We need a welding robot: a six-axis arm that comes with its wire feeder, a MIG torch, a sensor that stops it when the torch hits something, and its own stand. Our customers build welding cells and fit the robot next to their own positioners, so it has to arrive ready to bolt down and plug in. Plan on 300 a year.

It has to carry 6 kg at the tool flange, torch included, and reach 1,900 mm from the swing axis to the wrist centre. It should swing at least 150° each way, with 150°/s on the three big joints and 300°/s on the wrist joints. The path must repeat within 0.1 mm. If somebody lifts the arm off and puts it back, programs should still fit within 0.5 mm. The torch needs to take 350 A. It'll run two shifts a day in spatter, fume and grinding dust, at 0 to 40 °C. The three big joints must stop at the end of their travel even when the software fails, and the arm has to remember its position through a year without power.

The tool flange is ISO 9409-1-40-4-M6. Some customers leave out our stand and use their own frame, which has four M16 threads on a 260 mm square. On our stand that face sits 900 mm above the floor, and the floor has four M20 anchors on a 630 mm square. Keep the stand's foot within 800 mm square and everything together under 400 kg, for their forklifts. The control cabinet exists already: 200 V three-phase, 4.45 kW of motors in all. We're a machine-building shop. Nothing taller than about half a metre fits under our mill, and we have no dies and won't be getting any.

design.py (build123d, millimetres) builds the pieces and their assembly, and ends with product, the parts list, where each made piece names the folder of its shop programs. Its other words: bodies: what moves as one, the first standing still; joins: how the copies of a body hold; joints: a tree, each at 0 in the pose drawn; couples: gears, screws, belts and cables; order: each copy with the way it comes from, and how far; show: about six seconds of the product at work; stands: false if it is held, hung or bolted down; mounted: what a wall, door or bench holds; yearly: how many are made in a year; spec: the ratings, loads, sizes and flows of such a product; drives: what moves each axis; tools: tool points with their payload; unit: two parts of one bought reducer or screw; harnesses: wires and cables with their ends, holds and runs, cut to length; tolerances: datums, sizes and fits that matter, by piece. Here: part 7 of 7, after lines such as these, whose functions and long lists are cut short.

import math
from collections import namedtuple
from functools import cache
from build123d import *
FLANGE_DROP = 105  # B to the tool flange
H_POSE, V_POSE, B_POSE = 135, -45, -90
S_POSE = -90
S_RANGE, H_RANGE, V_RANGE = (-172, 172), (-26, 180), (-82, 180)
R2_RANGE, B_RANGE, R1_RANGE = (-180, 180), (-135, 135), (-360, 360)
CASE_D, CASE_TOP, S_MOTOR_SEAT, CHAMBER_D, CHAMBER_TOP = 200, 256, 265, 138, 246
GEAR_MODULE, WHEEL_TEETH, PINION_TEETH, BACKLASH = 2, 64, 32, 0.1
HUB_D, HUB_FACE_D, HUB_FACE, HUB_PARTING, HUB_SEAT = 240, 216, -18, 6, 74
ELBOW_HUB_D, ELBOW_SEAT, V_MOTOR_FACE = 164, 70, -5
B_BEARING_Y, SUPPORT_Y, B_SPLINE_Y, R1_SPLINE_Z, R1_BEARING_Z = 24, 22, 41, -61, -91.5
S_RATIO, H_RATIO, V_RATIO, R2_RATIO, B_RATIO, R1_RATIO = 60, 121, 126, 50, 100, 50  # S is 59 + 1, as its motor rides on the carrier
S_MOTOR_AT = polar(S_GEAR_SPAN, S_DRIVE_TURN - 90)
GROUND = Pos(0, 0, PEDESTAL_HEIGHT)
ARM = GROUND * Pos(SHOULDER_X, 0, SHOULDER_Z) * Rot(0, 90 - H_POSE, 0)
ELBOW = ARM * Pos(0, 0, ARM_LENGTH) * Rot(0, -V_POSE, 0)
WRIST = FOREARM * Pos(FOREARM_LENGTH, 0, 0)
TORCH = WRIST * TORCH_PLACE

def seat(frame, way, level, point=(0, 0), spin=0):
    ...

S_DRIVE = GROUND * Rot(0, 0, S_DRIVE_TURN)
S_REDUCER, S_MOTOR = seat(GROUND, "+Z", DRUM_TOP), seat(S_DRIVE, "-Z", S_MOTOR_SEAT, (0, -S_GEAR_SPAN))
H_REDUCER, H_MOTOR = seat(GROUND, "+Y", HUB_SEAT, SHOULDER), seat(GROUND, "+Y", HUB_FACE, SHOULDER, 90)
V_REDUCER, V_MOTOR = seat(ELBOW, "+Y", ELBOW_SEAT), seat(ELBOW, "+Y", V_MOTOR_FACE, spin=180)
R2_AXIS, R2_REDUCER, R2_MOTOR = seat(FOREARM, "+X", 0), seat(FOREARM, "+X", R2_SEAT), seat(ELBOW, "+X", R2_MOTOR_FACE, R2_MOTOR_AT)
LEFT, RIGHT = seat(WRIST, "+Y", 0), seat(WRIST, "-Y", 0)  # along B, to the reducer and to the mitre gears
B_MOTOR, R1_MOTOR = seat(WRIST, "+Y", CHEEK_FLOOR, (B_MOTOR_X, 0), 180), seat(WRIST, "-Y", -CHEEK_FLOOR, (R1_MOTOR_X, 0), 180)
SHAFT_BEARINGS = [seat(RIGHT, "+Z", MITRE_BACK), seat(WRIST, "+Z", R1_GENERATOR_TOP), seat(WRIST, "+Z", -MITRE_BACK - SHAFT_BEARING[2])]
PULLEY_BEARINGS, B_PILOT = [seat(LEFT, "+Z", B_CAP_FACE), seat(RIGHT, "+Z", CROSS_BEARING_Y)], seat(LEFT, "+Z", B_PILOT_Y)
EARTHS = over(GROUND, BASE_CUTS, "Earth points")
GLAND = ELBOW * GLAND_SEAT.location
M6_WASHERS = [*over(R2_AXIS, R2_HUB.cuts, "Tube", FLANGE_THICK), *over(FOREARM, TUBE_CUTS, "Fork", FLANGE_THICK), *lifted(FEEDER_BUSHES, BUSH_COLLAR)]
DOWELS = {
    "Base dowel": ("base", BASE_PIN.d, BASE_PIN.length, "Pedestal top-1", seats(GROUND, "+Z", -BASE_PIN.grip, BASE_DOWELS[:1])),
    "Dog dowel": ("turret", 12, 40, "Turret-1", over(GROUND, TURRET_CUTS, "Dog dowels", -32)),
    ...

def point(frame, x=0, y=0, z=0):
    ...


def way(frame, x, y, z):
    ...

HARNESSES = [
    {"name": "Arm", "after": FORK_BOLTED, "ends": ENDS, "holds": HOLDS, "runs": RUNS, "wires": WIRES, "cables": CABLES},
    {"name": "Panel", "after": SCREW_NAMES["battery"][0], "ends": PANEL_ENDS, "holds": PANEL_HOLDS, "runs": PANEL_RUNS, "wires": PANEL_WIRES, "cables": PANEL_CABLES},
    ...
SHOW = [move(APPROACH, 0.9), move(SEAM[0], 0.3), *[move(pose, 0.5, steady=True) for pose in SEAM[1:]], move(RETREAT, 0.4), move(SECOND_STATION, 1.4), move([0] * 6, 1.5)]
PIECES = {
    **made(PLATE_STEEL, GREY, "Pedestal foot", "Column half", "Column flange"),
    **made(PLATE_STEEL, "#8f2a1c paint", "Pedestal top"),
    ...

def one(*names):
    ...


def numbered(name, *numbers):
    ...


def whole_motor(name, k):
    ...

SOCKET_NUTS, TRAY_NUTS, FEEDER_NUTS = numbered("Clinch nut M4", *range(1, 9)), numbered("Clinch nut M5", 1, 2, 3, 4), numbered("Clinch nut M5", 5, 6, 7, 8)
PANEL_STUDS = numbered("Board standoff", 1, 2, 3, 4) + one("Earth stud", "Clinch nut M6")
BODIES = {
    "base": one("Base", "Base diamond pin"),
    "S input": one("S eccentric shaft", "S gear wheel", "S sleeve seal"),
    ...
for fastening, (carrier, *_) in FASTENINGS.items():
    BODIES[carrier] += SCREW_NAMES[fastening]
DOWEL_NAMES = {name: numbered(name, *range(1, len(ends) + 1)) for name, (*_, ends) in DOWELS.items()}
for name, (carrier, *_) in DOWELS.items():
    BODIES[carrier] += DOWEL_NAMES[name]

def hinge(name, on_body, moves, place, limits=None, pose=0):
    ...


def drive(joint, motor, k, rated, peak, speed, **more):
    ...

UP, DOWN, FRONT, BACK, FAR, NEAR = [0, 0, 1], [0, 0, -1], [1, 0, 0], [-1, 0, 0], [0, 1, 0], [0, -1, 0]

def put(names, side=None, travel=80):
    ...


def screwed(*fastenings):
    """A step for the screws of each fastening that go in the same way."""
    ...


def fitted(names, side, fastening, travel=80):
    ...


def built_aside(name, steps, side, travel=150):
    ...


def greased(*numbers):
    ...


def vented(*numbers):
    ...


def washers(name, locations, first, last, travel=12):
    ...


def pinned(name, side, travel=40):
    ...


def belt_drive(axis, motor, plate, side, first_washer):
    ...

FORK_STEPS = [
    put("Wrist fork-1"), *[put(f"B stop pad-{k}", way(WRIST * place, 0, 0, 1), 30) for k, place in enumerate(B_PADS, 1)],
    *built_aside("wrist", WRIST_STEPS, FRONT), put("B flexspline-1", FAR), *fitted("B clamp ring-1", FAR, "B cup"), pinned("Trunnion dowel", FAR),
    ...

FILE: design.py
ELBOW_STEPS = [
    put("Elbow housing-1"), put("O-ring 133-1", FAR), *fitted(one("V reducer case", "V reducer carrier"), FAR, "V case"), put("O-ring 95-1", NEAR),
    *built_aside("V motor", [put(whole_motor("Elbow", 1)), *fitted("V input gear-1", FAR, "V input gear")], NEAR, 180), *screwed("V motor"), put("Motor plug-2", BACK),
    *fitted("Limit switch-3", DOWN, "V switch"), {"put": ["Tie post-2"], "path": [[0, -20, 0], [-150, 0, 0]]}, *screwed("elbow post"),
    *built_aside("R2 reducer", [put(one("R2 reducer housing", "R2 reducer output", "R2 wave generator")), *fitted("R2 pulley-1", BACK, "R2 pulley")], FRONT),
    *fitted("R2 seal ring-1", FRONT, "R2 reducer"), put("R2 seal-1", FRONT),
    *built_aside("R2 hub", [put("R2 hub-1"), pinned("Hub dowel", FRONT)], FRONT, 80), *screwed("R2 hub"),
    *fitted(numbered("R2 motor post", 1, 2), NEAR, "R2 motor posts"), *belt_drive("R2", whole_motor("R2", 1), "R2 motor plate-1", NEAR, 9),
    *fitted("R2 cable sleeve-1", FRONT, "R2 sleeve", 130),
]
PANEL_STEPS = [
    put("Connector plate-1"), put(PANEL_STUDS, NEAR), put(SOCKET_NUTS, FAR),
    *fitted(one("Socket housing", "Power socket housing"), NEAR, "sockets"), *fitted(one("Socket insert", "Power socket insert"), NEAR, "inserts"),
    *fitted("Battery board-1", FAR, "board"), *built_aside("battery", [put("Battery clip-1"), put("Encoder battery-1", BACK)], FAR), *screwed("battery"), put("Earth nut-1", FAR),
]
ORDER = [
    put("Base-1"), {"put": ["Tie post-1"], "path": [[0, 0, 30], [0, -160, 0]]}, *screwed("base post"), *fitted("Rating plate-1", FRONT, "rating plate"),
    *built_aside("S reducer", [put(one("S reducer case", "S reducer carrier", "S eccentric shaft")), *vented(1), *fitted("S gear wheel-1", UP, "S wheel")], UP), *screwed("S case"),
    put("Stop block-1", UP), put(numbered("S stop buffer", 1, 2), UP), put("Stop plate-1", UP), put(numbered("Stop plate screw", 1, 2, 3, 4), UP, 20),
    put("Grommet-1", UP), *fitted("Limit switch-1", UP, "S switch"),
    *built_aside("turret", [put("Turret-1"), put("S cable sleeve-1", UP, 200), put("S cable liner-1", UP, 200), put("S stop pin-1", DOWN), put("O-ring 136-1", DOWN)], UP), *screwed("S carrier"),
    put("S sleeve seal-1", DOWN),  # pressed in from below and in sight, over the sleeve's lead-in, once the turret is centred and bolted
    pinned("Dog dowel", FRONT), *fitted("Stop dog-1", FRONT, "dog"), *fitted("Zero plate-1", FRONT, "zero plate"),
    *fitted("Limit switch-2", BACK, "H switch"), put("Lifting eye-1", UP),
    *fitted("Cable mast-1", UP, "mast"), put("S standpipe-1", UP), put("O-ring 110-1", UP, 30),
    *built_aside("S motor", [put(whole_motor("Main", 1)), put("Motor plug-1", way(S_DRIVE, 1, 0, 0)), put("S pinion-1", DOWN), *fitted("Pinion washer-1", DOWN, "S pinion")], UP), *screwed("S motor"),
    put("O-ring 190-1", FAR), *fitted(one("H reducer case", "H reducer carrier"), FAR, "H case"), put("O-ring 110-2", NEAR),
    *built_aside("H motor", [put(whole_motor("Main", 2)), put("H power plug-1", DOWN), *fitted("H input gear-1", FAR, "H input gear")], NEAR), *screwed("H motor"),
    *built_aside("lower arm", [
        put("Lower arm-1"), put("Ring bracket-1", way(ARM, 1, 0, 0)), *fitted(numbered("Ring bracket", 2, 3), way(ARM, 0, 0, -1), "ring brackets"), *fitted("H dog ring-1", NEAR, "H ring"),
        put(numbered("Stop pin", 1, 2) + numbered("H stop pin", 1, 2), NEAR), *fitted(numbered("Stop pin washer", 1, 2), FAR, "H stop pin"),
        put(numbered("Stop buffer", 1, 2) + numbered("H stop buffer", 1, 2), NEAR),
        put(numbered("O-ring 60", 1, 2), NEAR), put(numbered("Ring spacer", 1, 2, 3), NEAR), *fitted("V dog ring-1", NEAR, "V ring")], FAR), *fitted("H bolt ring-1", FAR, "H carrier"),
    *built_aside("elbow", ELBOW_STEPS, NEAR), *fitted("V bolt ring-1", FAR, "V carrier"),
    put("Forearm tube-1", FRONT), *washers("Washer M6", M6_WASHERS, 1, 8), *screwed("tube"),
    pinned("Fork dowel", FRONT), *built_aside("fork", FORK_STEPS, FRONT), *washers("Washer M6", M6_WASHERS, 9, 16), *screwed("fork"),
    *fitted(numbered("Cable clip", 1, 2), UP, "deck clips"), *fitted(numbered("Cable clip", 3, 4), FAR, "arm clips"), *fitted(["Cable clip-5", "Small cable clip-1"], FAR, "elbow clips"),
    put("Standpipe plug-1", UP, 30), put("Mast spacer-1", way(S_DRIVE, 1, 0, 0), 20), *fitted("Mast clip-1", way(S_DRIVE, 1, 0, 0), "mast clip", 20),
    *[put(half, way(GLAND, 0, 0, 1), 15) for half in numbered("Loom gland half", 1, 2)],
    *fitted("Rear cover-1", BACK, "rear cover"), *fitted("Small cable clip-2", BACK, "rear clip"), *fitted("Drum floor-1", DOWN, "drum floor"),
    {"group": "connector plate", "steps": PANEL_STEPS}, *washers("Earth washer", EARTHS, 1, 4), *screwed("earth"), put("@connector plate", NEAR, 150), *screwed("connector plate"),
    *greased(*range(1, 8), 9, 10),
    *fitted("Fork cover-1", FAR, "left cover"), *fitted("Fork cover-2", NEAR, "right cover"), *fitted("Side cover-1", NEAR, "side cover"),
    *fitted(one("Arm hub cover", "Arm head cover"), FAR, "arm covers"), *fitted("Hatch plate-1", FRONT, "hatch"),
    put("Connector hood-1", UP), *fitted(numbered("Hood washer", 1, 2), UP, "hood"), *fitted("Switch guard-1", UP, "switch guard"), *fitted("S motor guard-1", way(S_DRIVE, 0, -1, 0), "S guard", 200),
    *built_aside("H guard", [put("Guard tray-1"), put(TRAY_NUTS[:2], BACK, 20), put(TRAY_NUTS[2:], FAR, 20), *fitted("H motor guard-1", UP, "tray")], NEAR, 260), *screwed("H guard"),
    *built_aside("V guard", [put("V motor guard-1"), put("V guard end-1", NEAR)], NEAR, 220), *screwed("V guard"),
    *built_aside("pedestal", [put("Pedestal foot-1"), put("Column half-1", UP), put("Column half-2", BACK), put("Column flange-1", UP),
                              put(numbered("Levelling shim", *range(1, 9)), UP), *fitted("Pedestal top-1", UP, "pedestal top"), pinned("Base dowel", UP), put("Base diamond pin-1", UP, 40)], DOWN),
    *[put(washer, UP, 30) for washer in numbered("Anchor washer", 1, 2, 3, 4)], *screwed("anchors"),
    *fitted("Supply bracket-1", UP, "supply bracket"), put(numbered("Feeder insulator", 1, 2), UP), *built_aside("feeder bracket", [put("Feeder bracket-1"), put(FEEDER_NUTS, DOWN)], UP),
    put(numbered("Insulating bush", 1, 2, 3, 4), UP), *washers("Washer M6", M6_WASHERS, 17, 20), *screwed("feeder bracket"),
    *fitted("Feeder case-1", UP, "feeder"), *fitted("Feed drive-1", NEAR, "feed drive", 180),
    *fitted(numbered("Feed roll", 1, 2, 3, 4), NEAR, "feed rolls", 150), put(numbered("Feeder coupling", 1, 2, 3), FRONT), put(numbered("Feeder coupling", 4, 5), BACK),
    *fitted("Feeder lid-1", NEAR, "feeder lid"),
    *[put(half, UP, 30) for half in numbered("Supply clamp half", 1, 2)], *fitted("Supply clamp cover-1", UP, "supply clamp", 30),
    pinned("Tool dowel", DOWN), *fitted("Sensor adapter-1", DOWN, "adapter"), *fitted(one("Sensor housing", "Sensor spring", "Sensor stem"), DOWN, "sensor"),
    *built_aside("torch arm", [put("Torch arm-1"), pinned("Tang dowel", FAR), put("Torch diamond pin-1", FAR, 40), pinned("Lap dowel", NEAR), put("Torch diamond pin-2", NEAR, 40)], NEAR), *screwed("tang"),
    *fitted("Torch clamp-1", NEAR, "lap"), pinned("Torch key", FAR), *fitted(one("Torch body", "Torch power tube", "Strain relief"), way(TORCH, 0, 0, 1), "pinch"),
    put(one("Torch nut", "Neck collar", "Swan neck", "Tip holder", "Contact tip", "Gas nozzle"), way(TORCH, 0, 0, -1)), put(one("Hose plug", "Plug spring"), FRONT),
]

product = {
    "name": "Six-axis arc welding robot HA006L",
    "yearly": 300,
    "pieces": PIECES,
    "bodies": BODIES,
    # The cast covers and the wrist's caps and cartridges are bedded on liquid gasket, which is left off
    "joins": [
        *[[f"Column half-{k}", plate, "weld"] for k in (1, 2) for plate in one("Pedestal foot", "Column flange")], ["Column half-1", "Column half-2", "weld"],  # MAG
        ["V guard end-1", "V motor guard-1", "weld"],  # TIG
        ["Torch body-1", "Torch clamp-1", "clamp"], ["Encoder battery-1", "Battery clip-1", "clamp"], ["Grommet-1", "Base-1", "snap"],
        *[[pin, "Lower arm-1", "glue"] for pin in numbered("Stop pin", 1, 2)],  # anaerobic retaining compound
        *[[cushion, "Wrist fork-1", "glue"] for cushion in numbered("B stop pad", 1, 2)],
        *[[pin, seat_of, "press"] for name, (*_, seat_of, _) in DOWELS.items() for pin in DOWEL_NAMES[name]],
        # Self-clinching: the sheet flows into a groove of the shank
        *[[piece, sheet, "press"] for pieces, sheet in ((PANEL_STUDS + SOCKET_NUTS, "Connector plate-1"), (TRAY_NUTS, "Guard tray-1"), (FEEDER_NUTS, "Feeder bracket-1")) for piece in pieces],
        *[[piece, seat_of, "press"] for piece, seat_of in (
            ("S cable sleeve-1", "Turret-1"), ("S sleeve seal-1", "S eccentric shaft-1"), ("R2 seal-1", "R2 seal ring-1"), ("R1 seal-1", "R1 housing-1"),
            ("S cable liner-1", "S cable sleeve-1"), ("S standpipe-1", "S cable liner-1"), ("Standpipe plug-1", "S standpipe-1"),
            ("Base diamond pin-1", "Pedestal top-1"), ("Torch diamond pin-1", "Torch arm-1"), ("Torch diamond pin-2", "Torch arm-1"),
            ("Cable anchor-1", "Wrist fork-1"), ("Pulley bearing outer ring-1", "B bearing cap-1"),
            ("S stop pin-1", "Turret-1"), ("H stop buffer-1", "H stop pin-1"), ("H stop buffer-2", "H stop pin-2"), ("Stop buffer-1", "Stop pin-1"), ("Stop buffer-2", "Stop pin-2"),
            ("B seal-1", "B bearing retainer-1"), ("B bearing hub-1", "B bearing inner ring-1"),
            *[(piece, "Wrist body-1") for piece in one("B bearing outer ring", "Support bearing outer ring", "Support seal")],
            *[(piece, "Cross cartridge-1") for piece in ("Shaft bearing outer ring-1", "Pulley bearing outer ring-2", "Cross shaft seal-1")],
            *[(piece, "R1 cartridge-1") for piece in numbered("Shaft bearing outer ring", 2, 3)])],
    ],
    # The controller's soft limits keep the torch off the fork, and the forearm and torch off the pedestal; they are left off
    "joints": [
        hinge("S", "base", "turret", S_REDUCER, S_RANGE, S_POSE),
        hinge("H", "turret", "lower arm", seat(ARM, "-Y", HUB_SEAT), H_RANGE, H_POSE),
        hinge("V", "lower arm", "elbow", seat(ELBOW, "-Y", ELBOW_SEAT), V_RANGE, V_POSE),
        hinge("R2", "elbow", "forearm", R2_REDUCER, R2_RANGE),
        hinge("B", "forearm", "wrist", RIGHT, B_RANGE, B_POSE),
        hinge("R1", "wrist", "flange", seat(WRIST, "+Z", R1_BEARING_Z), R1_RANGE),
        hinge("S input", "turret", "S input", S_REDUCER),
        hinge("S motor", "turret", "S rotor", seat(GROUND, "+Z", S_MOTOR_SEAT, S_MOTOR_AT)),
        hinge("H motor", "turret", "H rotor", H_MOTOR),
        hinge("V motor", "elbow", "V rotor", V_MOTOR),
        hinge("R2 input", "elbow", "R2 input", R2_REDUCER),
        hinge("R2 motor", "elbow", "R2 rotor", R2_MOTOR),
        hinge("B input", "forearm", "B input", PULLEY_BEARINGS[0]),
        hinge("B motor", "forearm", "B rotor", B_MOTOR),
        hinge("R1 input", "wrist", "R1 input", SHAFT_BEARINGS[1]),
        hinge("cross shaft", "wrist", "cross shaft", SHAFT_BEARINGS[0]),
        hinge("R1 motor", "forearm", "R1 rotor", R1_MOTOR),
    ],
    "couples": [
        {"follows": "S input", "drive": "S", "ratio": -S_RATIO, "between": one("S eccentric shaft", "S reducer carrier"), "unit": True},
        {"follows": "S motor", "drive": "S input", "ratio": -WHEEL_TEETH / PINION_TEETH, "between": one("S pinion", "S gear wheel")},
        {"follows": "H motor", "drive": "H", "ratio": -H_RATIO, "between": one("H input gear", "H reducer carrier"), "unit": True},
        {"follows": "V motor", "drive": "V", "ratio": V_RATIO, "between": one("V input gear", "V reducer carrier"), "unit": True},
        {"follows": "R2 input", "drive": "R2", "ratio": -R2_RATIO, "between": one("R2 wave generator", "R2 reducer output"), "unit": True},
        {"follows": "R2 motor", "drive": "R2 input", "between": one("R2 motor pulley", "R2 pulley"), "belt": "R2 belt-1"},
        {"follows": "B input", "drive": "B", "ratio": B_RATIO, "between": one("B wave generator", "B flexspline"), "unit": True},
        {"follows": "B motor", "drive": "B input", "between": ["Motor pulley-1", "B pulley shaft-1"], "belt": "B belt-1"},
        {"follows": "R1 input", "drive": "R1", "ratio": -R1_RATIO, "between": one("R1 wave generator", "R1 flexspline"), "unit": True},
        {"follows": "cross shaft", "drive": "R1 input", "ratio": 1, "between": ["Mitre gear-1", "Mitre gear-2"]},
        {"follows": "R1 motor", "drive": "cross shaft", "between": ["Motor pulley-2", "Cross pulley shaft-1"], "belt": "R1 belt-1"},
    ],
    # Motor x ratio x efficiency (cycloidal 0.85, strain wave 0.7), or the reducer's own rating where that is lower.
    # R2 is held to what its belt bears; the drag of its sealed unit takes 0.45 to 0.7 N m of the motor's 1.27.
    "drives": [
        drive("S", "Main", 1, 590, 1470, 170), drive("H", "Main", 2, 740, 1960, 170), drive("V", "Elbow", 1, 380, 1029, 175),
        drive("R2", "R2", 1, 33, 100, 350), drive("B", "Wrist", 1, 24, 54, 340), drive("R1", "Wrist", 2, 16, 34, 520, **{"with": "B"}),
    ],
    "tools": [{"on": "Tool flange-1", "at": point(WRIST, 0, 0, -FLANGE_DROP), "payload_kg": 6}],
    # Dowels that carry torque are reamed through both pieces, screwed together on the bench, each cup between its pair; they are marked and stay a set.
    "tolerances": {"together": [["B cup hub", "B clamp ring"], ["Tool flange", "R1 clamp disc"], ["Wrist body", "B cup hub"], ["Wrist fork", "Trunnion"]]},
    "harnesses": HARNESSES,
    "order": ORDER,
    "show": SHOW,
    "stands": False,
    "mounted": ["Pedestal foot-1"],  # by four M20 floor anchors
    # The mass is an estimate: 150 kg of arm, 10 of welding equipment, 180 of pedestal.
    "spec": {"grams": 340000, "volts": 200, "watts": 4450, "mates": [["Tool flange-1", "PCD 40"]]},
}
